Physiotherapists who treat people after a stroke need a robot arm for upper-limb rehabilitation that bolts to the front edge of a desk. The patient holds its grip, follows an exercise on a screen, and feels the arm help or resist. It pushes the hand in three directions. The hand turns freely about all three axes, and its angles are recorded. A weak patient must hardly feel the arm's weight or drag. When power fails the arm must stay where it is, and it must stop pushing when the patient lets go.

Each arm is made to order for one clinic or laboratory by a small precision machine shop. One fitter builds it, and there is no money for moulds or casting patterns. It works indoors, dry, and is wiped clean every day. The amplifiers stand in the clinic's own control box.

| Need | Target or limit |
|---|---|
| Yearly volume | 20 |
| Space the hand can work in | 250 mm cube |
| Farthest reach from the middle of the base | 750 mm or more |
| Force held through an exercise | 11 N (1.1 kg), every direction, whole cube |
| Short peak force, 600 mm out | 30 N |
| Patient's push against any end stop | 80 N, no damage |
| Drag at the hand, drives off | 1 N at most |
| Free turning of the hand | ±80° roll, ±50° tilt, ±80° twist |
| Mass, lifted by one person | 12 kg at most |
| Desk room, arm held clear | 350 mm deep, 300 mm wide |
| Supply | 48 V, 300 W for the drives |
| Control box connection | two D-sub, shell size B |
| Desk fixing | four M6 on a 120 mm square |
| Works cost without control box | €9,000 |

# The design

**What the hand asks of the arm**

1. **Three driven axes, three free ones.** The brief wants force in three directions and free turning, so only the hand's position needs motors. I choose a turret with two 350 mm links, and a free gimbal centred 155 mm ahead of the forearm's end. Its three axes meet in the hand, so a push there doesn't twist the fist.

2. **The ranges.** The turret swings ±45°. The upper arm moves from 10° to 100° above level, the forearm from 5° above to 85° below. Buffers hold the sum of the last two between 20° and 153°. Stretched, the hand is 2 × 350 × cos 10° + 155 = 844 mm out.

**Keeping weight and drag out of the patient's hand**

3. **Motors stay at the base.** A motor on the elbow would be simpler, but it weighs 0.5 kg, and the patient would have to move that mass with every lift. One motor is fixed behind the turret and two ride on it. A 2 mm rope loop along the upper arm drives the forearm.

4. **Rope instead of gears.** A gearbox brings backlash, and tooth friction that eats into a 1 N drag limit. Each motor winds 0.7 mm tungsten rope on a capstan, Ø11 for the links and Ø8.8 for the turret, and the rope pulls a large wheel. Two ropes share the groove, each ending in a ball hooked into the capstan, so neither can slip. At peak torque a link's rope, set to 100 N, carries 100 + 0.955/0.0055/2 = 187 N. The turret's, set to 120 N so that its partner doesn't go slack, carries 120 + 0.955/0.0044/2 = 229 N. The rope holds 750 N and its swaged ball 250 N.

5. **Three alike motors.** 300 W over three axes gives 100 W each, 0.318 N·m rated and 0.955 N·m peak. One type also serves the cost aim.

| Axis | Needed for 11 N | Ratio | Rated / peak |
|---|---|---|---|
| Turret, at 750 mm | 8.3 N·m | 230.7/8.8 = 26.2 | 8.3 / 25.0 N·m |
| Shoulder, on 350 mm | 3.9 N·m | 163.9/11 = 14.9 | 4.7 / 14.2 N·m |
| Elbow, on 350 mm | 3.9 N·m | 14.9 | 4.7 / 14.2 N·m |

 With an Ø11 capstan the turret would hold 11 N sideways only to 606 mm. An Ø8.8 one cures that, but round the Ø8 motor shaft its groove would leave 0.05 mm of metal. So the motor sits on a 51 mm high stand, and the groove is cut in solid steel below the shaft's end. A drum of about Ø286 would do as much, but it would nearly fill the 300 mm width, leave only 15 mm behind the connectors and add mass. The thin capstan has its price: about a quarter more of the motor's own drag reaches the hand, and the rope bends round 12.6 of its diameters instead of 15.7. Its life at that bend is to be tested.

6. **Springs carry the links.** Their weight asks up to 4.9 N·m at the shoulder, more than its motor can hold. Counterweights 100 mm behind the axis would weigh 5.0 kg for the shoulder and 2.7 kg for the elbow, which breaks the 12 kg limit. Instead, a cam on each sector lifts a lever that winds a spiral spring of 10 × 2.2 mm strip. The cam is shaped so that the spring stores just the work the weight does. At 7.5 N·m the strip sees 6 × 7,500/(10 × 2.2²) = 930 MPa, so it is hardened spring steel. Its fatigue life, with bends of 4.5 mm radius at its ends, has to be worked out before release: a broken spring drops its link. The cams are 450 HB wear steel.

**Keeping the wrist level**

7. **Two levelling loops.** A wrist fixed to the forearm would follow its 90° swing and use up 45° of tilt each way. Two more rope loops, from a fixed pulley through an idler on the elbow's axle to a disc at the wrist, keep it level. Turnbuckles set tension only. The elbow pulley and the wrist disc then turn ±8° in slots to set the angles.

8. **Loop tension.** The drive loop is set to 250 N a run. The elbow's peak and the forearm's weight, which its spring carries through this loop, ask for a difference of (14.2 + 2.65)/0.037 = 455 N. That is under 500 N, so neither run goes slack if the tension is measured when set. The levelling loops are set to 130 N.

**Carrying a sideways push**

9. **Bearings far apart.** 80 N sideways at full stretch is 67.5 N·m at the shoulder. The upper arm's bearings stand 74 mm apart there, so each takes 912 N from it. The one in the arm's root also takes about 700 N of loop pull, so it is a larger 6902. At the elbow, bosses and ears reach into the hollow discs, which gives 35 and 51 mm between bearings within a narrow arm.

10. **Light links.** The upper arm is Ø30 tube and the forearm Ø25, both with 1.5 mm walls. The upper tube passes 30 mm behind the elbow axis, so the arm folds further. The gimbal shafts, the trunnions and the elbow's axle are 7075. The plates, link tubes, fittings and pulleys are 6061.

**Wires and the patient's switch**

11. With ±45° of swing no slip ring is needed: five cables rise through the turret's Ø22 spindle bore and twist there. The wrist cable runs inside both tubes. Potentiometers read the three free axes.

12. A changeover button in the grip enables the drives. The box needs one contact closed and the other open, so a broken core can't enable them.

**Making 20 a year**

- Plates, forks, tube fittings, motor stand: milled from 6061, with inside corners rounded where the cutter needs it.
- Drum, pulleys, gimbal housings, shafts: turned, then milled where they need slots or keyholes.
- Links: sawn tube, bonded and pinned. Gimbal tubes: bent to 52 and 42 mm radius.
- Housing: two printed PA12 halves, 2.5 mm thick, painted. They need no mould.
- Aluminium that is wiped daily is anodised.
- Bought: motors, potentiometers, shielded bearings without rubbing seals, swaged ropes, polyurethane buffers, connectors.

**Assembly and service**

1. Close the base over its harness, slide in the junction board, fit the connector panel.
2. Build the turret: drum on its spindle, near motor plate, upper arm, shoulder shaft, far plate, cams, sectors, levers, springs, cheeks. Wind each capstan's ropes before its cheek goes on.
3. Screw the turret down from below. Fit the motor stand and its motor, and wind the turret's ropes through the stand.
4. Join forearm, idler, elbow pulley and wrist.
5. Slide the loops' balls into their keyholes by hand and tension the loops. Set the forearm's angle and the wrist's level.
6. Wind each spring until its link floats, clamp its arbor, close the housing.

With the housing off, the springs can be reset. Sensor plugs are reached through a hatch in the base.

**Check against the brief**

| Target | Verdict |
|---|---|
| 250 mm cube | Met: a 300 mm cube fits, 455 to 755 mm ahead of the turret axis |
| Reach 750 mm | Met: 844 mm |
| 11 N held | Met on rated torque, drag aside. Up, down, in and out: 4.74/0.35 = 13.5 N. Sideways: 11 N to 8.34/11 = 758 mm, and a 250 mm cube 455 to 705 mm ahead has its far corners √(705² + 125²) = 716 mm out; 9.9 N at full stretch. The corner's 8.34/0.716 = 11.6 N leaves less than the 1 N of drag allowed, so drag and the motors' heat must be measured; if they eat it up, the turret needs a higher ratio |
| 30 N peak at 600 mm | Met by drive torque: turret 42 N, links 41 N |
| 80 N at a stop | To be tested (below) |
| Drag 1 N | To be tested |
| Hand turning | Met: ±90°, ±60°, ±90° |
| Stays put without power | To be tested once the springs are set. The motors have no brakes, so if a link drifts, its cam must be recut or a brake added |
| Stops when let go | To be tested with the control box; the grip's button signals the release |
| 12 kg | Estimated at 9.6 kg, or 10.7 kg summed piece by piece; to be weighed |
| Desk room | Met: 294 × 256 mm, swept by the housing and including the connectors, without the control box's plugs, for which 56 mm is left |
| 48 V, 300 W | Rated to it: three 100 W motors at 48 V. Their losses and short peaks draw more, so the control box is set to cap the three amplifiers' joint draw at 300 W before a patient uses the arm. To be tested with it: whether the 30 N peak survives that cap |
| Connectors, desk fixing | Met: two D-sub of shell size B, four M6 threads on a 120 mm square |
| Wiped clean daily | Not shown: the turret's ropes and the three loops run open, and can draw in a cloth or finger at their wheels. Guards aren't in the model yet and must be added |
| €9,000 | Not costed: the shop's hours and the suppliers' prices have to be summed. One motor type, stock tube, a printed housing and an undriven wrist serve it |

Weak spots at 80 N:

- The levelling pivot's near bearing takes 80 × 155/20 = 620 N, plus 494 N from its loop, against a static rating of about 1,270 N.
- The roll's front bearing takes 80 × 97.5/12 = 650 N from a sideways push, against about 840 N.
- The turret's bearings stand only 19 mm apart. A downward push with the links' weight puts (67.5 + 7.6)/0.019 = 4.0 kN on each, against about 4.5 kN.
- Above 2 × 130 × 37/155 = 62 N up or down, a little less downwards because of the wrist's own weight, a levelling run goes slack and the hand gives.
- The forearm's angle is stopped at its sector, so the drive loop carries 80 × 350/37 = 757 N there. Its end balls hold 2,300 N.

design.py (build123d, millimetres) builds the pieces and their assembly, and ends with product, the parts list, where each made piece names the folder of its shop programs. Its other words: bodies: what moves as one, the first standing still; joins: how the copies of a body hold; joints: a tree, each at 0 in the pose drawn; stops: copies that meet at the end of a range; couples: gears, screws, belts and cables; followers: pushed along until they touch; springs: their two ends; cables: drawn only; order: each copy with the way it comes from, and how far; show: about six seconds of the product at work; stands: false if it is held, hung or bolted down; mounted: what a wall, door or bench holds; edge: stands at a table's edge; in_place: wound, tied or threaded where it sits; yearly: how many are made in a year; spec: the ratings, loads, sizes and flows of such a product; drives: what moves each axis; tools: tool points with their payload. Part 1 of 4:

FILE: design.py
"""A desktop force-feedback arm with three rope-driven axes and a free gimbal wrist."""

from collections import namedtuple
from math import acos, asin, atan2, cos, degrees, hypot, radians, sin, sqrt, tan

from build123d import *


# ---- Skeleton. The turret axis is z; the arm reaches toward -x.
LINK = 350
SHOULDER_Z = 143
WRIST = 155  # levelling pivot to the middle of the hand
Q2, Q3 = 68, 61  # upper arm above level, forearm below level
Q2_MID, Q3_MID, SWING = 55, 40, 45  # middle of each range, and each driven axis' swing to either side
ROLL, TILT, TWIST = 90, 60, 90
NEAR, FAR = -1, 1
GLUE = 0.2  # play on the diameter of a bonded spigot or socket
LEAD_IN = 0.4

# ---- Bearings: bore, outside, width
B6906, B6802, B6903, B6800, B688, B686 = (30, 47, 9), (15, 24, 5), (17, 30, 7), (10, 19, 5), (8, 16, 5), (6, 13, 5)
B6900, B6801, B625 = (10, 22, 6), (12, 21, 5), (5, 16, 5)
B6902 = (15, 28, 7)  # in the arm's root, which takes the pull of both upper loops as well as the hand's side force
F6903, F6900 = (32.5, 1.5), (25, 1.5)  # flanges
PRESS = 0.01  # a pressed outer ring's seat is so much tight
SLIP, FLOAT = 0.03, 0.6  # a bonded outer ring's play in its seat, and the room under a flange that must not bear
TIGHT = 0.02  # a pin is pressed into a hole reamed so much under its size
DOWEL_RUN, DOWEL_PLAY = 1, 0.02  # where a pilot or a first dowel fixes the place, a dowel stands in a slot that points there, so much longer and wider than it
BUFFER_D, BUFFER_BORE = 18, 8  # a polyurethane ring on a steel pin ends each driven axis' swing

# ---- Base
BASE_R, BASE_BACK, BASE_CORNER = 117, 154, 6
BASE_Z, PEDESTAL_Z, PEDESTAL_TOP = 1, 14, 27
BLOCK_X = 75  # front of the pedestal's square back
BAY_X, BAY_BACK, BAY_Y, BAY_FLOOR, BAY_ROOF = 84, 150, 102, 4, 23  # room for plugs and board
CHANNEL = 26
PORT_Y, PORT_EDGE = 70, 41
PANEL_Y, PANEL_H, PANEL_T, PANEL_SCREW_Y = 111, 24, 3, 106
PANEL_CORNER = 2
DSUB_SCREWS, DSUB_CUT = 47, (42, 11)  # D-sub shell size B, IEC 60807
JUNCTION_AT, JUNCTION_SIZE, BOARD_T, STAND_OFF_HOLE = (118, 68, 7), 52, 1.6, 4.3
JUNCTION_HOLES, JUNCTION_HEADER = [(x, y) for x in (-21, 21) for y in (-21, 21)], (4, 18.5)
JUNCTION_PLUGS = [(-1, -8), (6, 7), (13, -8), (20, 7)]
HATCH_AT, HATCH, HATCH_LID, HATCH_SCREW_Y = (131, 72), (36, 44), (42, 64), 27  # over the junction board's sockets
FEET = [(x, s * y) for x, y in ((-75, 75), (140, 108)) for s in (1, -1)]
HUB_WAY = 64
LEAD_SLOT, LEAD_SLOT_X = (22, 9), 146.5  # in the mouth of the motor stand's tunnel
ANVIL_BEND = 35  # the leads to the junction board sweep round the way of the anvil that backs the tip bearing

# ---- Turret
SPINDLE_BORE, SPINDLE_PILOT, SPINDLE_FLANGE, SPINDLE_TOP = 22, 40, 58, 59
FLANGE_TOP, THREAD_Z, NUT_PITCH = 21, 49, 1.5
LOCK_WASHER, LOCK_TAB, KEYWAY, KEYWAY_FLOOR = 1.25, 5, 5.2, 12.3  # tab washer MB 6, DIN 5406, and the spindle's slot for it
DRUM_R, DRUM_Z, DRUM_TOP = 115, 28, 44
DRUM_RIM, DRUM_WEB, DRUM_BORE, HUB_D, HUB_Z, HUB_TOP = 104, 37, 43, 55, 22, 50
DRUM_ROPE_Z, NOTCH_WAY, NOTCH_HALF, NOTCH_FLOOR, NOTCH_WALL = 36, 90, 7, 74, 4  # the rope ends in a notch on the far side
TURRET_BUFFER_H, TURRET_BUFFER_R, BUFFER_THREAD = 12, 109, (6, 9.5)

# ---- Motors and capstans
MOTOR_D, MOTOR_L, ENCODER_L, MOTOR_FLANGE = 40, 70, 22, 5  # a 40 mm servo of 100 W is 92 long behind its face, with its encoder
MOTOR_RINGS = (-32, -41, -50)  # the grooves round its body
MOTOR_PILOT, MOTOR_PCD, MOTOR_SHAFT, SHAFT_L, SHAFT_FLAT = 30, 46, 8, 27, 3.5  # 40 mm servo flange
LEAD_X, LEAD_Y, POWER_Z, SIGNAL_Z = 4, 24, 12 - MOTOR_L, -6 - MOTOR_L  # where the two leads leave the motor
ROPE, CAPSTAN_D, GROOVE_PITCH, GROOVE_TIP = 0.7, 11, 1.25, 0.4  # the groove's floor and both flanks touch the rope
TURRET_CAPSTAN_D = 8.8  # its groove lies below the end of the motor's shaft, in solid steel
# Two ropes share each capstan's groove, and each ends in a ball that is hooked into a keyhole at one end of it, so they can neither creep nor slip.
ARM_TURNS, TURRET_TURNS = 3.5, 5.5  # from the groove's middle to each ball; at a buffer, over one turn is left on
ROPE_BALL, BALL_SEAT, BALL_SLOT, BALL_SUNK = 2, 2.1, 1, 0.45  # the ball, its hole, the rope's way out of it, and how far the ball's middle lies inside the capstan's rim
CAPSTAN_HUB, SET_SCREW_Z, CAPSTAN_GAP = 18, 5.5, 7.4
NOSE_R, DRUM_RISE, SECTOR_RISE = 7, 3.5, 2  # a rope leaves its rim over a round nose, as far aside of the rim's middle as the groove leads it
TENSIONER_GAP, TENSIONER_SHANK, TENSIONER_L = 5, 8, 24  # from the nose to the swaged stud, its plain part, its length
LUG_AT, LUG_T, LUG_REACH, LUG_SLOT, THIN_NUT = 18, 5, 4.6, 3.2, 1.5  # the stud drops into a slotted lug, between two nuts
M1_X, M1_Z = 128, 78  # the fixed motor's face; it stands outside the circle that the housing sweeps, and so high that its shaft ends above the capstan's groove
STAND_Y, STAND_BACK, STAND_FOOT_Y, STAND_FOOT_T, STAND_STEP = 22, 148.5, 34, 6, (124, 46)
STAND_FRONT = 102.5  # its top reaches over the drum, where the turret's buffers meet it
STAND_SCREW_X, STAND_DOWEL_X, STAND_HOLE_Y = 141.5, 129.5, 28
STAND_TUNNEL_Y, STAND_TUNNEL_Z = 14, STAND_STEP[1]  # the rope is wound on the capstan through it
TURRET_BUFFER_AT = SWING + degrees(asin((STAND_Y + BUFFER_D / 2) / TURRET_BUFFER_R))

# ---- Shoulder: levels are distances from the arm's middle plane
ROOT_Z, PULLEY_Z, PULLEY_END, PLATE_T = 18, 19, 27, 8
PLATE_END = (MOTOR_L + ENCODER_L + PLATE_T) / 2  # each motor lies across the turret and ends level with the other's plate, short of that side's cam and sector
PLATE_Z = PLATE_END - PLATE_T
BOSS_Z, RIM_Z, CAM_END, SECTOR_END, CHEEK_Z, SHAFT_END, CHEEK_END = (PLATE_END + z for z in (0.5, 2, 5.5, 13, 14, 17, 22))
BOSS_D, BOSS_BORE, BOSS_PCD = 42, 20, 33
FIXED_BORE, DRIVE_BORE = 44, 21.5
BOSS_PILOT = SECTOR_END - B6802[2] - BOSS_Z  # centres the cam and the sector, and is the shoulder of the sector's bearing
SECTOR_R, SECTOR_RIM, SECTOR_SPAN, SECTOR_WEB, SECTOR_ROPE_Z, CAM_ROOM = 81.6, 8, 61, 40, (RIM_Z + SECTOR_END) / 2, 47
SECTOR_BUFFER_H, SECTOR_BUFFER_R, BUFFER_PIN = CHEEK_Z - PLATE_END, 62, 28
WAVE_WASHER = 2  # its fitted height; it preloads all four bearings
MOTOR_X = 42
TURRET_RATIO, ARM_RATIO = ((2 * r + ROPE) / d for r, d in ((DRUM_R, TURRET_CAPSTAN_D), (SECTOR_R, CAPSTAN_D)))
MOTOR_DROP = sqrt((SECTOR_R + CAPSTAN_GAP) ** 2 - MOTOR_X**2)
MOTOR_WAY = degrees(atan2(-MOTOR_DROP, -MOTOR_X))
FOOT_Y = DRUM_TOP - SHOULDER_Z
PLATE_R, PLATE_BORE, PLATE_DOWEL_DEPTH = 38, 48, 3.6
PLATE_SCREW_X, PLATE_DOWEL_X, CHEEK_SCREW_X = (-16, 12), (-MOTOR_X, -2), (-66, -20, 28)

# ---- Balancers. As a link falls, a cam on its sector lifts a lever's roller and winds a spiral spring by just the work that the weight does
# A balance: the weight's greatest moment in N mm; and, in the middle of the range, its centre's elevation, the spring's wind and the lever's angle.
Balance = namedtuple("Balance", "moment elevation wound lever")
SHOULDER_BALANCE, ELBOW_BALANCE = Balance(4930, 55, 68, 41), Balance(2650, -41, 84, 52)
CAM_RUN, CAM_STEP = SWING + 5, 5
ARBOR_R, ARBOR_WAY = 54, MOTOR_WAY + 180
ARBOR_HEAD, ARBOR_STEP, SPANNER_PCD = 16, 14.5, 10
EAR_W, EAR_END, CLAMP_R, CLAMP_SLIT = 26, 71, 65, 2.1  # the arbor is turned to set the spring, then clamped in the motor plate's ear
LEVER_L, LEVER_HUB, LEVER_Z, LEVER_END, ROLLER_BOSS = 36, 27, CAM_END + 0.5, BOSS_Z + 2 * B6801[2], 8
POST_WAY, POST_W = -138, 14  # the post takes the spring's outer end
SPRING_Z, SPRING_W, SPRING_T, SPRING_SLOT, SPRING_START, SPRING_TAB = LEVER_END + 0.5, 10, 2.2, 2.3, -7.7, 10
SPRING_PATH = [16, (115, 4.5), (155, 15), *[(180, r) for r in (17.5, 20, 22.5, 25, 27.5)], (-90, 4.5), SPRING_TAB]  # straights, and bends (angle, radius)
SPRING_L = sum(abs(radians(angle)) * r for angle, r in SPRING_PATH[1:-1])
SPRING_RATE = 206000 * SPRING_W * SPRING_T**3 / 12 / SPRING_L  # N mm a radian

# ---- Housing, about the shoulder axis
HOUSING_R, HOUSING_WALL, HOUSING_FRONT, HOUSING_BACK, HOUSING_KNEE = 88, 2.5, -106, 42, -59
HOUSING_Z = CHEEK_END + HOUSING_WALL
HOUSING_SWING, HOUSING_NOTCH = 106.5, 32  # cut away to this radius about the turret axis, up to this height
HOUSING_SCREW, EDGE_SCREW_Y = (-85, -75), -82
WINDOW_Z, WINDOW_LEAD_IN = PLATE_END + 1.5, 1  # the near half's back wall ends beside the elbow's encoder, and is bevelled inside to pass the cheek
HOOD_BACK, HOOD_Z = 68, PLATE_Z - 6  # the far half covers the elbow's capstan
ARM_SLOT, ARM_SLOT_ANGLES = 27, (52, 197)
HOOD_NOTCH = (41, 63, 19)  # from x, to x, height: the far half slides off over the turret's buffer

# ---- Links and rope loops
UPPER_D, FORE_D, TUBE_WALL = 30, 25, 1.5
UPPER_LEAN = 5  # the upper tube passes behind the elbow axis
HEAD_U, HEAD_V = LINK * cos(radians(UPPER_LEAN)), LINK * sin(radians(UPPER_LEAN))
UPPER_START, UPPER_END, ROOT_END, ROOT_PIN = 24, 328, 58, 42
FORK_END, FORK_SLOT, EYE_END, COLLAR, SPIGOT = 44, 20.5, 26, 6, 24
EYE_Z, PIVOT_Z, AXLE_END, AXLE_SEAT = 12, 13, 20, 8
# The elbow's bearings take each side force at the hand as a couple, so they stand far apart, in bosses and ears that reach into the hollow discs.
HEAD_Z, FORK_Z, FORK_OUT, ELBOW_END, FORK_BODY, EAR_ROOM = 21, 22, 28, 29, 18, 64
ELBOW_COLLAR, ELBOW_SEAT, ELBOW_BORE, END_WASHER = (20.5, 1), 7, 10, (22, 3.5)
AXLE_COLLAR, AXLE_SHORT, SPACER_PLAY = (13, 1.5), 1, 0.1  # the axle ends short of its stack, so that its screw clamps
AXLE_WASHER = 6.4, 17, 3  # DIN 6340
HEAD_R, EYE_R, FOLD_PAD_START = 18.5, 14.5, 15
NECK_TOP, NECK_KNEE, NECK_FILLET = 2, -30, 6.5  # the face of the head that the reach buffer meets
FORK_GROMMET, FORK_NOTCH = 33, 12  # the cable leaves the fork by a notch in its outer side
CABLE_WAY, CABLE_GROMMET = 10, 5  # the wrist cable's plug passes each hole; a split grommet goes in after it
ROOT_WIRE, ROOT_WIRE_LEAN, ROOT_WIRE_OUT, HEAD_WIRE, FORK_WIRE, EYE_WIRE = -7.5, 25, 5, -5, -4, 7.8
EYE_GROOVE, EYE_GROOVE_FLOOR, EYE_HOLLOW_FLOOR = 11, -4, 15  # the groove's floor lies below the axis, so that the cable clears the nose with the forearm level
FOLD_STOP, FOLD_BUFFER, FOLD_BUFFER_AT = 153, (15, 8), 36.5  # at this sum of Q2 and Q3, a buffer on the fork meets the upper tube
REACH_STOP, REACH_BUFFER, REACH_PIN, REACH_R = 20, (12, 20), 5, 26  # and at this sum, a ring on a pin across the fork meets the head
LOOP_ROPE, LOOP_R, LOOP_Z, FORE_LOOP_Z, DISC_Z = 2, 37, 23, 28, 32
ELBOW_DISC, WRIST_DISC, PULLEY_D = 80, 77, 78
DISC_POCKET, DISC_SKIN, IDLER_HUB, WRIST_DISC_HUB = 66, 2, 27, 28
IDLER_Z, ELBOW_PULLEY_FACE, ELBOW_PULLEY_CUP, ELBOW_PULLEY_BORE = 39, 31, 71, 26
WRIST_DISC_BACK = 24
TURNBUCKLE, UPPER_BUCKLE, FORE_BUCKLE = 110, 123, 85
# Each run of a loop is a rope of its own with a swaged ball at each end. A ball slides into a keyhole from the pulley's inner face, and its rope is laid into the groove:
# the keyhole's lips and the groove's flanks then keep it there, taut or slack.
LOOP_BALL, BALL_POCKET, BALL_SLIT, BALL_SPREAD = 5.4, 5.5, 4.4, 5.5  # the ball, its pocket, the rope's way in, and each pocket's angle from the middle of the pair
# The turnbuckles set tension only. The elbow pulley and the wrist disc (its axle's screw slackened) are then turned in slots, to set the forearm's angle and the wrist's level, and clamped.
SLOT_TURN, SLOT_BOSS = 8, 4.5  # to either side, and the radius of the metal round each screw
ELBOW_SCREW_R, ELBOW_SCREW_WAYS, WRIST_SCREW_R, WRIST_SCREW_WAYS = 24, range(10, 360, 72), 22, (70, 110)

# ---- Wrist
HOLDER_R, HOLDER_Z, HOLDER_FLANGE, HOLDER_END, HOLDER_PILOT = 14, 14, 24, 28, 3.5
HOLDER_WEB = 17  # its grommet grips the wrist cable behind the plug
BARREL_D, BARREL_END, BARREL_BORE, BARREL_PCD = 44, 72, 40, 33
ROLL_SPAN, TWIST_SPAN, GIMBAL_HUB, GIMBAL_BORE, GIMBAL_WAIST, SOCKET_Y = 17, 35, 30, 5, 17, 5
STOP_R, STOP_PIN, STOP_SEAT, STOP_SLOT, STOP_DEPTH = 12.4, 3, 7, 3.2, 3
CLIP_GROOVE, CLIP_WIDTH, CLIP_T = 9.6, 1.1, 1  # DIN 471, 10 x 1
# Behind the second bearing of the roll and of the twist, a wave spring and a shim press on the inner ring with more than the hand's peak force.
WRIST_SPRING, WRIST_SHIM, SENSOR_AT, SHAFT_TAIL = 2, 0.5, 5, 10.5  # their heights, and from that bearing to the sensor and to the shaft's end
CLIP_AT = WRIST_SPRING + WRIST_SHIM + CLIP_T - CLIP_WIDTH
WIRE_CLAMP, BARREL_FLOOR, WIRE_BUNDLE = 3, ROLL_SPAN + 15, 2.8  # a split grommet holds the gimbal's wires on the axis, behind the roll shaft
TILT_CLIP_GROOVE, TILT_CLIP_WIDTH, TILT_SPACER = 5.7, 0.8, 1.5  # DIN 471, 6 x 0.7, on a ring that lifts it off the outer race and its lip
SENSOR, SENSOR_LEAD = (8, 20, 5), 8.5
SENSOR_SHAFT, SENSOR_SEAT = SENSOR[0] + 0.04, SENSOR[1] - 0.03  # both are push fits
SENSOR_FLAT, SENSOR_LUG, SENSOR_NOTCH = 3.5, 11.2, 3.2  # a flat keys the rotor, and a lug in a notch the case
WRIST_BOARD_D, WRIST_BOARD_W, WRIST_BOARD_SCREW = 38.5, 24, 15.5
# The board's sockets are entered from the side. A socket: its place, the way its mouth faces, its pins, and +1 on the front.
Socket = namedtuple("Socket", "x y way pins side")
BASE_SOCKET, GIMBAL_SOCKET, ROLL_SOCKET = Socket(0, 8.6, -90, 8, -1), Socket(-6, 5.4, 0, 9, 1), Socket(-4, -4.5, 180, 3, 1)  # JST SH
SOCKET_MOUTH, PLUG_BACK, PLUG_WIRE = 2.5, 4.6, 1.5  # from a socket's middle to its mouth and to the back of its plug, and the wires' height
FORK_TUBE, FORK_Y, FORK_BEND, CRADLE_TUBE, CRADLE_Y, CRADLE_BEND, GIMBAL_WALL = 12, 89, 52, 10, 62, 42, 1
TILT_D, TILT_Z, TILT_END, TILT_SEAT, TILT_SOCKET = 30, 69.5, 98, 75, 4
TILT_BORE, TILT_LIP, TILT_PLUG = 14, (11.6, 1), 2.5  # the bore takes the spread circlip and its pliers
TUBE_PIN, TUBE_PIN_AT = (2, 4), 10  # a pin clocks each bonded tube end
TRUNNION_FACE, TRUNNION_SOCKET, TRUNNION_BORE = TILT_Z - 0.5, 2.5, 3
GRIP_FOOT, GRIP_D, GRIP_SEAT = 56, 29, 23
GRIP_START, GRIP_SWELL, GRIP_SEAT_END, GRIP_TOP = 18, 40, TWIST_SPAN + SHAFT_TAIL + 1.5, 118  # from the grip's foot
GRIP_SCREW_Z, GRIP_SCREW_SUNK = GRIP_START + 8, 0.4
BUTTON_WELL, BUTTON_WALL, BUTTON_THREAD, BUTTON_PITCH, BUTTON_LUGS = (16, 3), 5, 10, 0.75, (-2.5, 0, 2.5)


def polar(r, angle):
    return r * cos(radians(angle)), r * sin(radians(angle))


def ring(d, angles, z):
    return [(*polar(d / 2, a), z) for a in angles]


def hub_middle(tube):
    """How far a gimbal hub's tubes lie in front of its bearing."""
    return tube / 2 + 3


UPPER_WAY, FORE_WAY = 180 - Q2, 180 + Q3
TUBE_WAY = UPPER_WAY - UPPER_LEAN
SHOULDER_SECTOR = MOTOR_WAY + Q2_MID - Q2
ELBOW_SECTOR = -180 - MOTOR_WAY + Q3 - Q3_MID
FOLD = Q2 + Q3 - (FOLD_STOP + REACH_STOP) / 2  # how far the elbow stands from the middle between its two buffers
FALLS = Q2_MID - Q2, Q3 - Q3_MID  # how far each link has fallen from the middle of its range
FOLD_WAY = 180 - UPPER_LEAN - FOLD_STOP  # of the upper tube from the forearm, at the stop
REACH_WAY = -degrees(acos((NECK_TOP + REACH_BUFFER[0] / 2) / REACH_R)) - REACH_STOP - UPPER_LEAN  # of the reach buffer from the forearm
SHOULDER = Vector(0, 0, SHOULDER_Z)
ELBOW = SHOULDER + Vector(LINK, 0, 0).rotate(Axis.Y, -UPPER_WAY)
PIVOT = ELBOW + Vector(LINK, 0, 0).rotate(Axis.Y, -FORE_WAY)
HAND = PIVOT - Vector(WRIST, 0, 0)
FORK_DEPTH = WRIST - BARREL_END - hub_middle(FORK_TUBE)
CRADLE_DEPTH = GRIP_FOOT + hub_middle(CRADLE_TUBE)

# ---- Holes: kind, size, mouths, the way in, depth, countersink. A blind thread's pilot goes three pitches deeper
Holes = namedtuple("Holes", "kind d at way depth through mouth", defaults=[False, 0])
DowelSlots = namedtuple("DowelSlots", "d at along way depth through", defaults=[False])  # d is the dowel's
PITCH = {2: 0.4, 3: 0.5, 4: 0.7, 5: 0.8, 6: 1}
CLEAR = {2: 2.4, 3: 3.4, 4: 4.5, 5: 5.5}
SINK = 2.24  # ISO 10642 head, in diameters
UP, DOWN, PLUS_X, MINUS_X, PLUS_Y, MINUS_Y = (0, 0, 1), (0, 0, -1), (1, 0, 0), (-1, 0, 0), (0, 1, 0), (0, -1, 0)
CORNERS, THIRDS = (45, 135, 225, 315), (90, 210, 330)
LAYER = PEDESTAL_Z - BASE_Z


def at_level(holes, z):
    return [(x, y, z) for x, y, _ in holes.at]


def radial(kind, d, r, angle, z, depth, *more):
    return Holes(kind, d, [(*polar(r, angle), z)], (*polar(-1, angle), 0), depth, *more)


def through_seat(d, low, high):
    """One bearing bore with a lead-in at its upper and at its lower end."""
    return [Holes("seat", d, [(0, 0, z)], way, high - low, True) for z, way in ((high, DOWN), (low, UP))]


def flanged_seat(size, flange, face, back):
    """The bore for two flanged bearings whose backs lie at +-back, and the recesses for their flanges. The near flange stops on its floor; the far one floats."""
    floors = {1: back - flange[1], -1: back - flange[1] - FLOAT}
    return through_seat(size[1] + SLIP, -floors[-1], floors[1]), [Holes("flat", flange[0] + 1, [(0, 0, s * face)], (0, 0, -s), face - floor) for s, floor in floors.items()]


def ball_pockets(angle, z, face=PULLEY_Z):
    """Two pockets in a pulley's inner face; a ball that rests on the floor lies on the rope's line."""
    return Holes("flat", BALL_POCKET, ring(2 * LOOP_R, (angle - BALL_SPREAD, angle + BALL_SPREAD), face), UP, z + BALL_POCKET / 2 - face)


# The end of a rope: the wheel's radius, the angle of the nose, the way outward along the stud, its height, and +1 if it comes anticlockwise round the rim
Anchor = namedtuple("Anchor", "r nose way z hand")
DRUM_ANCHORS = [Anchor(DRUM_R, way - s * NOTCH_HALF, way, DRUM_ROPE_Z - s * DRUM_RISE, s) for s, way in ((-1, NOTCH_WAY - 360), (1, NOTCH_WAY))]
SECTOR_ANCHORS = [Anchor(SECTOR_R, s * SECTOR_SPAN, s * SWING, SECTOR_ROPE_Z - s * SECTOR_RISE, s) for s in (-1, 1)]


def nose(anchor):
    return polar(anchor.r - NOSE_R, anchor.nose)


def stud_frame(anchor, z):
    """Where the rope leaves its nose; the stud lies along -x."""
    return Pos(*nose(anchor), z) * Rot(0, 0, anchor.way) * Pos(0, anchor.hand * (NOSE_R + ROPE / 2))


DESK_HOLES = Holes("tap", 6, [(x, y, BASE_Z) for x in (-60, 60) for y in (-60, 60)], UP, LAYER, True)  # M6 on a 120 square
BASE_SCREWS = Holes("sink", 4, [(x, s * y, BASE_Z) for x, y in ((-85, 50), (40, 95), (115, 109)) for s in (1, -1)], UP, LAYER, True)
SPINDLE_SCREWS = Holes("sink", 4, ring(49, CORNERS, BASE_Z), UP, LAYER, True)
FOOT_RECESSES = Holes("flat", 12.5, [(x, y, BASE_Z) for x, y in FEET], UP, 2)
FRONT_DOWEL, BACK_DOWEL = (-100, 0, PEDESTAL_Z), (95, 109, PEDESTAL_Z)
BASE_DOWELS = Holes("ream", 4 - TIGHT, [FRONT_DOWEL, BACK_DOWEL], DOWN, 6.5)
SPINDLE_SEAT = Holes("seat", SPINDLE_PILOT, [(0, 0, PEDESTAL_Z)], DOWN, 3.5)
JUNCTION_SCREWS = Holes("sink", 3, [(JUNCTION_AT[0] + x, JUNCTION_AT[1] + y, BASE_Z) for x, y in JUNCTION_HOLES], UP, BAY_FLOOR - BASE_Z, True)
HATCH_SCREWS = Holes("drill", CLEAR[3], [(0, s * HATCH_SCREW_Y, PANEL_T) for s in (1, -1)], DOWN, PANEL_T, True)
HATCH_TAPS = Holes("tap", 3, [(HATCH_AT[0], HATCH_AT[1] + y, PEDESTAL_TOP) for _, y, _ in HATCH_SCREWS.at], DOWN, PEDESTAL_TOP - BAY_ROOF, True)
BASE_KEY_WAYS, PEDESTAL_KEY_WAYS = (Holes("drill", 8, [(x, s * (CHEEK_Z + CHEEK_END) / 2, z) for s in (NEAR, FAR) for x in CHEEK_SCREW_X], UP, LAYER, True) for z in (BASE_Z, PEDESTAL_Z))  # to the cheeks' screws
BASE_PANEL_TAPS, PEDESTAL_PANEL_TAPS = (Holes("tap", 3, [(BASE_BACK, s * PANEL_SCREW_Y, PEDESTAL_Z + k * LAYER / 2) for s in (1, -1)], MINUS_X, 8) for k in (-1, 1))
PEDESTAL_TAPS = Holes("tap", 4, at_level(BASE_SCREWS, PEDESTAL_Z), UP, 8.2)
PEDESTAL_DOWEL = Holes("ream", 4, [BACK_DOWEL], UP, BASE_DOWELS.depth)
PEDESTAL_SLOT = DowelSlots(4, [FRONT_DOWEL], Vector(BACK_DOWEL) - Vector(FRONT_DOWEL), UP, BASE_DOWELS.depth)
STAND_TAPS = Holes("tap", 5, [(STAND_SCREW_X, s * STAND_HOLE_Y, PEDESTAL_TOP) for s in (1, -1)], DOWN, LAYER, True)
STAND_DOWELS = Holes("ream", 4 - TIGHT, [(STAND_DOWEL_X, s * STAND_HOLE_Y, PEDESTAL_TOP) for s in (1, -1)], DOWN, 6.5)
TIP_SEAT = Holes("seat", B688[1] + GLUE, [(M1_X, 0, PEDESTAL_TOP)], DOWN, B688[2])
TIP_RELIEF = Holes("drill", 13, TIP_SEAT.at, DOWN, LAYER, True)
ANVIL_WAY = Holes("drill", TIP_RELIEF.d, at_level(TIP_RELIEF, BASE_Z), UP, BAY_FLOOR - BASE_Z, True)  # a sleeve backs the tip bearing's inner ring through it while the capstan goes in
STAND_SCREWS = Holes("drill", CLEAR[5], STAND_TAPS.at, UP, STAND_FOOT_T, True)
STAND_PIN = Holes("ream", 4, STAND_DOWELS.at[1:], UP, STAND_FOOT_T, True)
STAND_SLOT = DowelSlots(4, STAND_DOWELS.at[:1], PLUS_Y, UP, STAND_FOOT_T, True)
STAND_PILOT = Holes("seat", MOTOR_PILOT, [(M1_X, 0, M1_Z)], DOWN, 3)
STAND_BORE = Holes("drill", 20, STAND_PILOT.at, DOWN, M1_Z - PEDESTAL_TOP, True)
STAND_MOTOR_TAPS = Holes("tap", 3, [(M1_X + x, y, z) for x, y, z in ring(MOTOR_PCD, CORNERS, M1_Z)], DOWN, 8)
SPINDLE_TAPS = Holes("tap", 4, at_level(SPINDLE_SCREWS, PEDESTAL_Z), UP, FLANGE_TOP - PEDESTAL_Z, True)
PANEL_SCREWS = Holes("drill", CLEAR[3], [(y, z - PEDESTAL_Z, PANEL_T) for _, y, z in BASE_PANEL_TAPS.at + PEDESTAL_PANEL_TAPS.at], DOWN, PANEL_T, True)
DSUB_TAPS = Holes("tap", 3, [(s * PORT_Y + k * DSUB_SCREWS / 2, 0, PANEL_T) for s in (1, -1) for k in (1, -1)], DOWN, PANEL_T, True)
CAPSTAN_SET_SCREW = radial("tap", 3, CAPSTAN_HUB / 2, 0, SET_SCREW_Z, CAPSTAN_HUB / 2 - 3, True)


def under_feet(plate_x, cheek_x=()):
    plates = [(-s * x, s * (PLATE_Z + PLATE_END) / 2, DRUM_TOP) for s in (NEAR, FAR) for x in plate_x]
    return plates + [(x, s * (CHEEK_Z + CHEEK_END) / 2, DRUM_TOP) for s in (NEAR, FAR) for x in cheek_x]


def in_foot(kind, d, xs, z, depth):
    return Holes(kind, d, [(x, FOOT_Y, z) for x in xs], PLUS_Y, depth)


DRUM_SCREWS = Holes("drill", CLEAR[4], under_feet(PLATE_SCREW_X, CHEEK_SCREW_X), DOWN, DRUM_TOP - DRUM_WEB, True)
DRUM_DOWELS = Holes("ream", 3 - TIGHT, under_feet(PLATE_DOWEL_X), DOWN, DRUM_TOP - DRUM_WEB, True)
DRUM_BUFFER_TAPS = Holes("tap", BUFFER_THREAD[0], ring(2 * TURRET_BUFFER_R, (-TURRET_BUFFER_AT, TURRET_BUFFER_AT), DRUM_TOP), DOWN, BUFFER_THREAD[1] + 2)
PLATE_SEAT = Holes("seat", PLATE_BORE, [(0, 0, PLATE_Z)], UP, PLATE_T, True)
PLATE_PILOT = Holes("seat", MOTOR_PILOT, [(-MOTOR_X, -MOTOR_DROP, PLATE_Z)], UP, PLATE_T, True)
PLATE_MOTOR_TAPS = Holes("tap", 3, [(x - MOTOR_X, y - MOTOR_DROP, z) for x, y, z in ring(MOTOR_PCD, CORNERS, PLATE_Z)], UP, PLATE_T, True)
PLATE_ARBOR = Holes("ream", B6801[0], ring(2 * ARBOR_R, [ARBOR_WAY], PLATE_Z), UP, PLATE_T, True)
PLATE_BUFFER_PIN = Holes("ream", BUFFER_BORE - TIGHT, ring(2 * SECTOR_BUFFER_R, [MOTOR_WAY], PLATE_END), DOWN, PLATE_T, True)
PLATE_CLAMP = [Holes(kind, d, [tuple(Vector(CLAMP_R, s * EAR_W / 2, PLATE_Z + PLATE_T / 2).rotate(Axis.Z, ARBOR_WAY))], (*polar(1, ARBOR_WAY - s * 90), 0), (EAR_W - CLAMP_SLIT) / 2, True)
               for kind, d, s in (("drill", CLEAR[4], 1), ("tap", 4, -1))]
PLATE_PULLEY_SCREWS = Holes("sink", 4, ring(60, THIRDS, PLATE_END), DOWN, PLATE_T, True)
PLATE_FOOT = [in_foot("tap", 4, PLATE_SCREW_X, PLATE_Z + PLATE_T / 2, 10.2), in_foot("ream", 3, PLATE_DOWEL_X[1:], PLATE_Z + PLATE_T / 2, PLATE_DOWEL_DEPTH)]
PLATE_SLOT = DowelSlots(3, [(PLATE_DOWEL_X[0], FOOT_Y, PLATE_Z + PLATE_T / 2)], PLUS_X, PLUS_Y, PLATE_DOWEL_DEPTH)
FIXED_PULLEY_TAPS = Holes("tap", 4, at_level(PLATE_PULLEY_SCREWS, PLATE_Z), DOWN, 10.2)
SHAFT_TAPS = [Holes("tap", 5, [(0, 0, s * SHAFT_END)], (0, 0, -s), 13) for s in (1, -1)]
SECTOR_SEAT = through_seat(B6802[1] - PRESS, CAM_END, SECTOR_END)
SECTOR_SCREWS = Holes("sink", 3, ring(BOSS_PCD, CORNERS, SECTOR_END), DOWN, SECTOR_END - CAM_END, True)
SECTOR_DOWELS = Holes("ream", 4 - TIGHT, ring(BOSS_PCD, (0, 180), SECTOR_END), DOWN, SECTOR_END - CAM_END, True)
CAM_T = CAM_END - BOSS_Z
CAM_HOLES = [Holes("seat", B6802[1], [(0, 0, CAM_T)], DOWN, CAM_T, True), Holes("drill", CLEAR[3], at_level(SECTOR_SCREWS, CAM_T), DOWN, CAM_T, True)]
CAM_SLOTS = DowelSlots(4, at_level(SECTOR_DOWELS, CAM_T), PLUS_X, DOWN, CAM_T, True)
LEVER_SEAT = through_seat(B6801[1] - PRESS, BOSS_Z, LEVER_END)
LEVER_PIN = Holes("ream", B625[0] - TIGHT, [(LEVER_L, 0, CAM_END)], UP, LEVER_END - CAM_END, True)
SPANNER_HOLES = Holes("drill", 3, ring(SPANNER_PCD, (90, 270), SPRING_Z + SPRING_W), DOWN, 5)


def boss_holes(turn):
    """Threads and dowel slots for a sector that stands at this angle: the pilot centres it, and the dowels carry its torque."""
    return Holes("tap", 3, ring(BOSS_PCD, [turn + a for a in CORNERS], BOSS_Z), DOWN, 8.5), DowelSlots(4, ring(BOSS_PCD, (turn, turn + 180), BOSS_Z), polar(1, turn), DOWN, 6.5)


def cheek_holes(side):
    """Holes from the inner face, from the outer face, and in the edges. Seen from the near side, the far cheek lies at -z."""
    inner, outer, into, t = -side * CHEEK_Z, -side * CHEEK_END, (0, 0, -side), CHEEK_END - CHEEK_Z
    back, middle, tip = (HOUSING_BACK if side == NEAR else HOOD_BACK) - HOUSING_WALL, (inner + outer) / 2, [(side * MOTOR_X, -MOTOR_DROP, inner)]
    x, y = polar(SECTOR_BUFFER_R, MOTOR_WAY)
    inside = [Holes("drill", 13, tip, into, t, True), Holes("seat", TIP_SEAT.d, tip, into, B688[2]), Holes("seat", B6802[0], [(0, 0, inner)], into, SHAFT_END - CHEEK_Z),
              Holes("ream", BUFFER_BORE, [(-side * x, y, inner)], into, t, True), Holes("tap", 4, [(*HOUSING_SCREW, inner)], into, t, True)]
    edges = [in_foot("tap", 4, CHEEK_SCREW_X, middle, 10.2), Holes("tap", 4, [(HOUSING_FRONT + HOUSING_WALL, EDGE_SCREW_Y, middle)], PLUS_X, 9), Holes("tap", 4, [(back, EDGE_SCREW_Y, middle)], MINUS_X, 9)]
    return inside, [Holes("sink", 5, [(0, 0, outer)], (0, 0, side), t, True)], edges


def cross_pin(d, x, half):
    return Holes("ream", d, [(x, 0, half)], DOWN, 2 * half, True)


ROOT_SEAT = Holes("seat", B6902[1] - PRESS, [(0, 0, -ROOT_Z)], UP, B6902[2] + WAVE_WASHER + ROOT_Z - PULLEY_Z)
ROOT_RELIEF = Holes("flat", 24, ROOT_SEAT.at, UP, ROOT_SEAT.depth + 1)  # the seat's shoulder touches the outer ring only
ROOT_BORE = Holes("drill", BOSS_BORE, ROOT_SEAT.at, UP, ROOT_Z + BOSS_Z + BOSS_PILOT, True)
ROOT_SOCKET = Holes("seat", UPPER_D + GLUE, [(ROOT_END, 0, 0)], MINUS_X, ROOT_END - UPPER_START)
ROOT_WIRE_HOLE = Holes("drill", CABLE_WAY, [tuple(Vector(UPPER_START, ROOT_WIRE) + Vector(*polar(3, ROOT_WIRE_LEAN)))], (*polar(-1, ROOT_WIRE_LEAN), 0), 41, True)
ROOT_WIRE_MOUTH = Holes("drill", CABLE_WAY + 1, [(ROOT_WIRE_OUT, -BOSS_D / 2 - 0.5, 0)], PLUS_Y, 4.5)  # takes off the feather edge where the slanted hole comes out
ROOT_TAPS, ROOT_SLOTS = boss_holes(SHOULDER_SECTOR - TUBE_WAY)
ROOT_CROSS_PIN = cross_pin(4 - TIGHT, ROOT_PIN, ROOT_Z)
UPPER_SPIGOT, FORE_SPIGOT = (d - 2 * TUBE_WALL - GLUE for d in (UPPER_D, FORE_D))
HEAD_END = HEAD_U - UPPER_END  # elbow axis to the tube's end
HEAD_SEAT, HEAD_RECESSES = flanged_seat(B6903, F6903, HEAD_Z, HEAD_Z)
HEAD_HOLLOW = [Holes("flat", 21, [(-HEAD_END - SPIGOT, -HEAD_V, 0)], PLUS_X, SPIGOT - 1), Holes("drill", CABLE_WAY, [(-HEAD_END - 1, HEAD_WIRE - HEAD_V, 0)], PLUS_X, HEAD_END + NECK_TOP + 2, True)]
HEAD_PIN = Holes("ream", 3 - TIGHT, [(-HEAD_END - SPIGOT / 2, -HEAD_V, UPPER_SPIGOT / 2)], DOWN, UPPER_SPIGOT, True)
FORK_SEAT, FORK_RECESSES = flanged_seat(B6903, F6903, FORK_OUT, ELBOW_END)
FORK_HOLLOW = [Holes("flat", 19, [(FORK_END + SPIGOT, 0, 0)], MINUS_X, SPIGOT + 4), Holes("drill", CABLE_WAY, [(FORK_END - 4, FORK_WIRE, 0)], MINUS_X, FORK_END - 4 - FORK_SLOT, True)]
FORK_TAPS = Holes("tap", 4, ring(2 * ELBOW_SCREW_R, ELBOW_SCREW_WAYS, -FORK_OUT), UP, 8.2)
REACH_PIN_HOLE = Holes("ream", REACH_PIN - TIGHT, ring(2 * REACH_R, [REACH_WAY], FORK_OUT), DOWN, 2 * FORK_OUT, True)
FORK_PIN = cross_pin(3 - TIGHT, FORK_END + SPIGOT / 2, FORE_SPIGOT / 2)
FOLD_PAD = HEAD_V - UPPER_D / 2 - FOLD_BUFFER[1]  # from the elbow's axis to the face that carries the buffer
FOLD_TAP = Holes("tap", 4, [tuple(Vector(FOLD_BUFFER_AT, FOLD_PAD).rotate(Axis.Z, FOLD_WAY))], (*polar(1, FOLD_WAY - 90), 0), 7.5)
EYE_SEAT, EYE_RECESSES = flanged_seat(B6900, F6900, EYE_Z, PIVOT_Z)
EYE_HOLLOW = Holes("flat", 19, [(EYE_END + SPIGOT, 0, 0)], MINUS_X, EYE_END + SPIGOT - EYE_HOLLOW_FLOOR)
EYE_PIN = cross_pin(3 - TIGHT, EYE_END + SPIGOT / 2, FORE_SPIGOT / 2)
UPPER_TUBE_PINS = [cross_pin(d, x, UPPER_D / 2) for d, x in ((4, ROOT_PIN), (3, UPPER_END - SPIGOT / 2))]
FORE_TUBE_PINS = [cross_pin(3, x, FORE_D / 2) for x in (FORK_END + SPIGOT / 2, LINK - EYE_END - SPIGOT / 2)]
AXLE_TAP = Holes("tap", 6, [(0, 0, AXLE_SHORT - AXLE_END)], UP, 12)
COLLAR_END, COLLAR_RECESS = AXLE_END + AXLE_COLLAR[1], AXLE_COLLAR[0] + 0.4
AXLE_HOLE = Holes("ream", B6900[0], [(0, 0, COLLAR_END)], UP, AXLE_SEAT - AXLE_COLLAR[1] + 0.7)
ELBOW_AXLE_TAP = Holes("tap", 5, [(0, 0, AXLE_SHORT - ELBOW_END)], UP, 13)
ELBOW_COLLAR_END = ELBOW_END + ELBOW_COLLAR[1]
ELBOW_AXLE_END, ELBOW_BORE_FLOOR = ELBOW_COLLAR_END + ELBOW_SEAT, 22 - ELBOW_END
IDLER_HUB_Z, IDLER_FLOOR = ELBOW_END + 0.5, ELBOW_AXLE_END + 0.3
DRIVE_TAPS, DRIVE_SLOTS = boss_holes(0)
# Each pair of pockets lies in the middle of its rope's wrap when its joint is in the middle of its range; at the stops each ball has 18 degrees of wrap or more.
FIXED_POCKETS = ball_pockets(-Q2_MID, LOOP_Z)
DRIVE_POCKETS = ball_pockets(ELBOW_SECTOR - UPPER_WAY - 180 - FOLD, LOOP_Z)
ELBOW_POCKETS = ball_pockets(FORE_WAY - UPPER_WAY - FOLD, LOOP_Z)
IDLER_POCKETS = [ball_pockets(180 - Q2_MID, LOOP_Z), ball_pockets(Q3_MID, FORE_LOOP_Z)]  # the second pair is entered across the first groove
WRIST_POCKETS = ball_pockets(Q3_MID, FORE_LOOP_Z, WRIST_DISC_BACK)
HOLDER_AXLE = Holes("ream", B6900[0], [(0, 0, AXLE_END)], DOWN, 2 * AXLE_END, True)
WRIST_DISC_TAPS = Holes("tap", 4, ring(2 * WRIST_SCREW_R, WRIST_SCREW_WAYS, AXLE_END), UP, 7.2)
BARREL_L = BARREL_END - HOLDER_END
BARREL_TAPS = Holes("tap", 3, ring(BARREL_PCD, (30, 150, 210, 330), BARREL_FLOOR), DOWN, 10)
HOLDER_SCREWS = Holes("drill", CLEAR[3], [(HOLDER_END, x, y) for x, y, _ in BARREL_TAPS.at], MINUS_X, HOLDER_END - HOLDER_FLANGE, True)
HOLDER_PLUG_WAY = [Holes("flat", 13, [(HOLDER_END, 0, 0)], MINUS_X, HOLDER_END - HOLDER_WEB - CABLE_GROMMET), Holes("drill", CABLE_WAY, [(HOLDER_END, 0, 0)], MINUS_X, HOLDER_END - HOLDER_WEB, True)]
HOLDER_BOARD_TAPS = Holes("tap", 2, [(HOLDER_END + HOLDER_PILOT, 0, s * WRIST_BOARD_SCREW) for s in (1, -1)], MINUS_X, 5.2)
STOP_PIN_HOLE = Holes("ream", STOP_PIN - TIGHT, [(STOP_R, 0, -0.5)], DOWN, STOP_SEAT + 0.5)
TILT_PIN_HOLES = Holes("ream", STOP_PIN - TIGHT, ring(2 * STOP_R, (90, 270), TILT_Z), UP, STOP_SEAT + 0.5)  # one housing serves both sides; the pin goes in the upper hole
TILT_LEAD_HOLE = Holes("drill", 2.4, [(-SENSOR_LEAD - 0.3, 0, TILT_SEAT)], UP, FORK_Y - TILT_SEAT, True)
TILT_SOCKETS = [radial("flat", FORK_TUBE + GLUE, TILT_D / 2, 0, FORK_Y, TILT_D / 2 - TILT_SOCKET), radial("flat", 9, TILT_SOCKET, 0, FORK_Y, TILT_SOCKET + SENSOR_LEAD + 1.5)]
TRUNNION_SOCKETS = [radial("flat", CRADLE_TUBE + GLUE, TILT_D / 2, 0, CRADLE_Y, TILT_D / 2 - TRUNNION_SOCKET), radial("flat", 7, TRUNNION_SOCKET, 0, CRADLE_Y, TRUNNION_SOCKET + 1.5)]
TILT_TUBE_PIN = Holes("drill", TUBE_PIN[0], [(TUBE_PIN_AT, 0, TILT_END)], DOWN, TILT_END - FORK_Y - FORK_TUBE / 2 + 0.5, True)
TILT_CLIP = TILT_SEAT + B686[2] + TILT_SPACER
TRUNNION_BACK, TRUNNION_END = CRADLE_Y - 7, TILT_CLIP + 1.6
TRUNNION_PIN = Holes("drill", TUBE_PIN[0], [(TUBE_PIN_AT, 0, TRUNNION_BACK)], UP, 2.5, True)
FORK_TUBE_HOLES = [Holes("drill", TUBE_PIN[0], [(TUBE_PIN_AT, FORK_TUBE / 2, 0)], MINUS_Y, 2, True), Holes("drill", TUBE_PIN[0], [(FORK_Y + FORK_TUBE / 2, FORK_DEPTH - TUBE_PIN_AT, 0)], MINUS_X, 2, True)]
CRADLE_TUBE_HOLES = [Holes("drill", TUBE_PIN[0], [(TUBE_PIN_AT, -CRADLE_TUBE / 2, 0)], PLUS_Y, 2, True), Holes("drill", TUBE_PIN[0], [(CRADLE_Y - CRADLE_TUBE / 2, CRADLE_DEPTH - TUBE_PIN_AT, 0)], PLUS_X, 2, True)]
GRIP_SCREWS = [radial("drill", CLEAR[3], GRIP_D / 2, a, GRIP_SCREW_Z, 3.5, True, 3 * SINK + 2 * GRIP_SCREW_SUNK) for a in (90, 270)]
GRIP_TAPS = [radial("tap", 3, GRIP_SEAT / 2, a, GRIP_SCREW_Z, 3.5, True) for a in (90, 270)]


def hub_sockets(tube):
    z = -hub_middle(tube)
    return [radial("flat", tube + GLUE, GIMBAL_HUB / 2, a, z, GIMBAL_HUB / 2 - SOCKET_Y) for a in (90, 270)] + [radial("drill", tube - 3, SOCKET_Y, 90, z, 2 * SOCKET_Y, True)]

def hub_pins(tube):
    return Holes("drill", TUBE_PIN[0], [(0, s * TUBE_PIN_AT, 0.5 - 2 * hub_middle(tube)) for s in (1, -1)], UP, 3, True)


# ---- Sketches and features that many pieces share
def cut_holes(*groups):
    """Cuts groups of holes in the part that is being built."""
    hang = dict(align=(Align.CENTER, Align.CENTER, Align.MAX), mode=Mode.SUBTRACT)
    for kind, d, at, way, depth, through, mouth in groups:
        with Locations(*[Plane(p, z_dir=-Vector(way)) for p in at]):
            Cylinder((CLEAR[d] if kind == "sink" else d) / 2, depth, **hang)
            if kind == "tap" and not through:
                Cylinder((d - PITCH[d]) / 2, depth + 3 * PITCH[d], **hang)
            if mouth := SINK * d if kind == "sink" else mouth:
                Cone(d / 2 - 0.1, mouth / 2, (mouth - d) / 2 + 0.1, **hang)
            if kind == "seat" or kind == "ream" and d > 5:
                Cone(d / 2 - 0.1, d / 2 + LEAD_IN, LEAD_IN + 0.1, **hang)


def cut_dowel_slots(slots):
    with BuildSketch(*[Plane(p, x_dir=slots.along, z_dir=slots.way) for p in slots.at]) as faces:
        SlotOverall(slots.d + DOWEL_RUN, slots.d + DOWEL_PLAY)
    extrude(faces.sketch, slots.depth, dir=slots.way, mode=Mode.SUBTRACT)


def cut_ball_pockets(*groups):
    """Keyholes: each ball's pocket, with a slit to the rim that is narrower than the ball."""
    for pockets in groups:
        with BuildSketch(*[Plane((x, y, z), x_dir=(x, y, 0), z_dir=pockets.way) for x, y, z in pockets.at]) as faces:
            Circle(pockets.d / 2)
            Rectangle(pockets.d, BALL_SLIT, align=(Align.MIN, Align.CENTER))
        extrude(faces.sketch, pockets.depth, dir=pockets.way, mode=Mode.SUBTRACT)


def outline(*circles, plane=Plane.XY):
    """The face round circles (x, y, radius) taken anticlockwise; radius 0 is a sharp corner."""
    runs = []
    for (x0, y0, r0), (x1, y1, r1) in zip(circles, circles[1:] + circles[:1]):
        out = atan2(y1 - y0, x1 - x0) - acos((r0 - r1) / hypot(x1 - x0, y1 - y0))
        runs.append((Vector(x0 + r0 * cos(out), y0 + r0 * sin(out)), Vector(x1 + r1 * cos(out), y1 + r1 * sin(out))))
    with BuildSketch(plane) as face:
        with BuildLine():
            for (a, b), (c, _) in zip(runs, runs[1:] + runs[:1]):
                Line(a, b)
                if (c - b).length > 1e-6:
                    TangentArc(b, c, tangent=b - a)
        make_face()
    return face.sketch


def box_outline(x0, y0, x1, y1, r, plane=Plane.XY):
    return outline((x0 + r, y0 + r, r), (x1 - r, y0 + r, r), (x1 - r, y1 - r, r), (x0 + r, y1 - r, r), plane=plane)


def turned(*corners):
    """Half a section about z, from corners (diameter, z). A third number chamfers the corner, or rounds it if negative."""
    with BuildSketch(Plane.XZ) as face:
        with BuildLine():
            Polyline([(c[0] / 2, c[1]) for c in corners], close=True)
        make_face()
        for d, z, size in (c for c in corners if len(c) == 3):
            corner = face.vertices().sort_by_distance((d / 2, z, 0))[0]
            chamfer(corner, size) if size > 0 else fillet(corner, -size)
    return face.sketch


def rope_groove(z):
    with BuildSketch(Plane.XZ) as face:
        with Locations((LOOP_R + 5, z)):
            SlotCenterToCenter(10, LOOP_ROPE + 0.1)
    return face.sketch


def arc_slot(r, width, start, span, z):
    with BuildSketch(Plane.XY.offset(z)) as face:
        with BuildLine(mode=Mode.PRIVATE) as middle:
            CenterArc((0, 0), r, start, span)
        SlotArc(middle.edge(), width)
    return face.sketch


def clamp_slots(r, ways, z):
    """Arc slots for M4 screws."""
    with BuildSketch(level(z)) as faces:
        for way in ways:
            add(arc_slot(r, CLEAR[4], way - SLOT_TURN, 2 * SLOT_TURN, 0))
    return faces.sketch


def annulus(inner, outer, z):
    with BuildSketch(Plane.XY.offset(z)) as face:
        Circle(outer / 2)
        Circle(inner / 2, mode=Mode.SUBTRACT)
    return face.sketch


def disc(d, centre, way=UP):
    with BuildSketch(Plane(centre, z_dir=way)) as face:
        Circle(d / 2)
    return face.sketch


def level(z):
    return Plane.XY.offset(z)


def bent_path(steps, start):
    """A flat path that sets off along +x: lengths are straights, (angle, radius) are bends, to the left if positive."""
    with BuildLine() as path:
        at, way = Vector(start), Vector(1, 0, 0)
        for step in steps:
            run = JernArc(at, way, step[1], step[0]) if isinstance(step, tuple) else Line(at, at + way * step)
            at, way = run @ 1, run % 1
    return path.wire()


def lug(anchor, reach):
    """Stands out from behind the nose, and reaches so far past the stud."""
    y0, y1 = sorted((-anchor.hand * (NOSE_R + 1), anchor.hand * reach))
    return stud_frame(anchor, 0) * box_outline(-LUG_AT - LUG_T, y0, -LUG_AT, y1, 0)


def cut_lug_slot(anchor, top):
    slot = box_outline(-LUG_AT - LUG_T - 1, -LUG_SLOT / 2, 1 - LUG_AT, LUG_SLOT / 2, 0)
    extrude(stud_frame(anchor, top) * slot, anchor.z - LUG_SLOT / 2 - top, mode=Mode.SUBTRACT)


def hollow_corners(face):
    """The corners of a flat face that a mill leaves round."""
    return [v for v in face.vertices() if sum(face.is_inside(Vector(v) + Vector(*polar(0.1, a))) for a in range(5, 360, 10)) > 20]


def cut_sensor_notch(z0, z1):
    extrude(box_outline(0, -SENSOR_NOTCH / 2, SENSOR_LUG + SENSOR_NOTCH / 2, SENSOR_NOTCH / 2, SENSOR_NOTCH / 2 - 0.05, level(z0)), z1 - z0, mode=Mode.SUBTRACT)


# ---- Base
def make_base_plate():
    back, side = BASE_BACK - BASE_CORNER, BASE_R - BASE_CORNER
    with BuildPart() as part:
        extrude(outline((0, 0, BASE_R), (back, -side, BASE_CORNER), (back, side, BASE_CORNER), plane=level(BASE_Z)), LAYER)
        with BuildSketch(level(BAY_FLOOR)):  # bay and cable channel
            add(box_outline(BAY_X, -BAY_Y, BASE_BACK + 10, BAY_Y, 5))
            add(box_outline(BAY_BACK, -PORT_EDGE, BASE_BACK + 10, PORT_EDGE, 0), mode=Mode.SUBTRACT)
            add(box_outline(-CHANNEL / 2, -CHANNEL / 2, BAY_X + 20, CHANNEL / 2, CHANNEL / 2 - 1))
        extrude(amount=LAYER, mode=Mode.SUBTRACT)
        cut_holes(DESK_HOLES, BASE_SCREWS, SPINDLE_SCREWS, FOOT_RECESSES, BASE_DOWELS, SPINDLE_SEAT, JUNCTION_SCREWS, BASE_KEY_WAYS, ANVIL_WAY, BASE_PANEL_TAPS)
    return part.part


def make_pedestal():
    with BuildPart() as part:
        with BuildSketch(level(PEDESTAL_Z)) as plan:
            Circle(BASE_R)
            add(box_outline(BLOCK_X, -BASE_R, BASE_BACK, BASE_R, BASE_CORNER))
            fillet([v for v in plan.vertices() if abs(v.X - BLOCK_X) < 0.01 and abs(v.Y) < BASE_R - BASE_CORNER - 1], 6.5)
            Circle(HUB_WAY / 2, mode=Mode.SUBTRACT)
            with Locations((LEAD_SLOT_X, 0)):
                SlotOverall(*LEAD_SLOT, rotation=90, mode=Mode.SUBTRACT)
        extrude(amount=LAYER)
        for s in (1, -1):  # the roof of the bay is hollowed on both sides of the motor stand
            y0, y1 = sorted((s * PORT_EDGE, s * BAY_Y))
            extrude(box_outline(BAY_X, y0, BASE_BACK + 10, y1, 5, level(PEDESTAL_Z)), BAY_ROOF - PEDESTAL_Z, mode=Mode.SUBTRACT)
        with BuildSketch(level(PEDESTAL_TOP)):
            with Locations(HATCH_AT):
                RectangleRounded(*HATCH, 4)
        extrude(amount=-LAYER, mode=Mode.SUBTRACT)
        cut_holes(HATCH_TAPS, PEDESTAL_TAPS, PEDESTAL_DOWEL, STAND_TAPS, STAND_DOWELS, TIP_SEAT, TIP_RELIEF, PEDESTAL_KEY_WAYS, PEDESTAL_PANEL_TAPS)
        cut_dowel_slots(PEDESTAL_SLOT)
    return part.part


def make_connector_panel():
    with BuildPart() as part:
        with BuildSketch():
            RectangleRounded(2 * PANEL_Y, PANEL_H, PANEL_CORNER)
            with Locations((PORT_Y, 0), (-PORT_Y, 0)):
                RectangleRounded(*DSUB_CUT, PANEL_CORNER, mode=Mode.SUBTRACT)
        extrude(amount=PANEL_T)
        cut_holes(PANEL_SCREWS, DSUB_TAPS)
    return part.part


def make_hatch_lid():
    with BuildPart() as part:
        with BuildSketch():
            RectangleRounded(*HATCH_LID, PANEL_CORNER)
        extrude(amount=PANEL_T)
        cut_holes(HATCH_SCREWS)
    return part.part


def make_junction_board():
    with BuildPart() as part:
        with BuildSketch():
            RectangleRounded(JUNCTION_SIZE, JUNCTION_SIZE, 2)
            with Locations(*JUNCTION_HOLES):
                Circle(STAND_OFF_HOLE / 2, mode=Mode.SUBTRACT)
        extrude(amount=BOARD_T)
    return part.part


def make_spindle():
    pilot, seat = PEDESTAL_Z - 3, B6906[0]
    with BuildPart() as part:
        revolve(turned((SPINDLE_BORE, pilot, 2), (SPINDLE_PILOT - 0.04, pilot, LEAD_IN), (SPINDLE_PILOT - 0.04, PEDESTAL_Z), (SPINDLE_FLANGE, PEDESTAL_Z, LEAD_IN), (SPINDLE_FLANGE, FLANGE_TOP, LEAD_IN),
                       (seat + 4.5, FLANGE_TOP), (seat + 4.5, HUB_Z), (seat, HUB_Z), (seat, SPINDLE_TOP, 0.8), (SPINDLE_BORE, SPINDLE_TOP, 1)))
        extrude(box_outline(-KEYWAY / 2, HUB_TOP - KEYWAY / 2, KEYWAY / 2, SPINDLE_TOP + KEYWAY, KEYWAY / 2 - 0.05, Plane.YZ.offset(KEYWAY_FLOOR)), seat / 2, mode=Mode.SUBTRACT)
        cut_holes(SPINDLE_TAPS)
    return part.part


def make_turret_spacer():  # ground to the gap that the inner rings leave under 400 N, so that the nut, at 30 N m, gives that preload and no more
    return spacer(B6906[0], 35, HUB_TOP - HUB_Z - 2 * B6906[2])


def make_motor_stand():
    front, (step_x, step_z) = STAND_FRONT, STAND_STEP
    with BuildPart() as part:
        extrude(box_outline(front, -STAND_Y, STAND_BACK, STAND_Y, 1, level(step_z)), M1_Z - step_z)
        extrude(outline((step_x, -STAND_Y, 0), (STAND_BACK - 1, 1 - STAND_Y, 1), (STAND_BACK - 1, STAND_Y - 1, 1), (step_x, STAND_Y, 0), plane=level(PEDESTAL_TOP)), step_z - PEDESTAL_TOP)
        extrude(box_outline(step_x, -STAND_FOOT_Y, STAND_BACK, STAND_FOOT_Y, 3, level(PEDESTAL_TOP)), STAND_FOOT_T)
        extrude(box_outline(front, -STAND_TUNNEL_Y, STAND_BACK, STAND_TUNNEL_Y, 0, level(PEDESTAL_TOP)), STAND_TUNNEL_Z - PEDESTAL_TOP, mode=Mode.SUBTRACT)
        cut_holes(STAND_SCREWS, STAND_PIN, STAND_PILOT, STAND_BORE, STAND_MOTOR_TAPS)
        cut_dowel_slots(STAND_SLOT)
    return part.part


# ---- Capstans; z runs from the motor's face
CAPSTAN_NECK, TURRET_NECK = (d - ROPE - 0.2 for d in (CAPSTAN_D, TURRET_CAPSTAN_D))
CAPSTAN_START, RUN_OUT = 2.8, 2.1
ARM_ROPE_Z, TURRET_ROPE_Z = SECTOR_ROPE_Z - PLATE_Z, M1_Z - DRUM_ROPE_Z
ARM_GROOVE, TURRET_GROOVE = (10.2, CHEEK_Z - PLATE_Z - 0.3), (TURRET_ROPE_Z - 8.75, TURRET_ROPE_Z + 8.75)
TIP_Z, LONG_HUB_END = M1_Z - PEDESTAL_TOP, TURRET_GROOVE[0] - RUN_OUT
# An arm capstan's balls rest on the motor's shaft, the turret capstan's on the floors of their holes.
ARM_BALLS, TURRET_BALLS = (Holes("flat", BALL_SEAT, [(-d / 2, 0, z + s * turns * GROOVE_PITCH) for s in (-1, 1)], PLUS_X, BALL_SUNK + BALL_SEAT / 2 + spare, spare > 0)
                           for d, z, turns, spare in ((CAPSTAN_D, ARM_ROPE_Z, ARM_TURNS, 0.2), (TURRET_CAPSTAN_D, TURRET_ROPE_Z, TURRET_TURNS, 0)))


def cut_keyholes(balls):
    """Each ball's hole, and a slot square to it by which its rope reaches the groove."""
    cut_holes(balls)
    for s, (x, _, z) in zip((-1, 1), balls.at):
        y0, y1 = sorted((0, -s * x))
        extrude(box_outline(2 * x, y0, x + BALL_SUNK + ROPE / 2, y1, 0, level(z - BALL_SLOT / 2)), BALL_SLOT, mode=Mode.SUBTRACT)
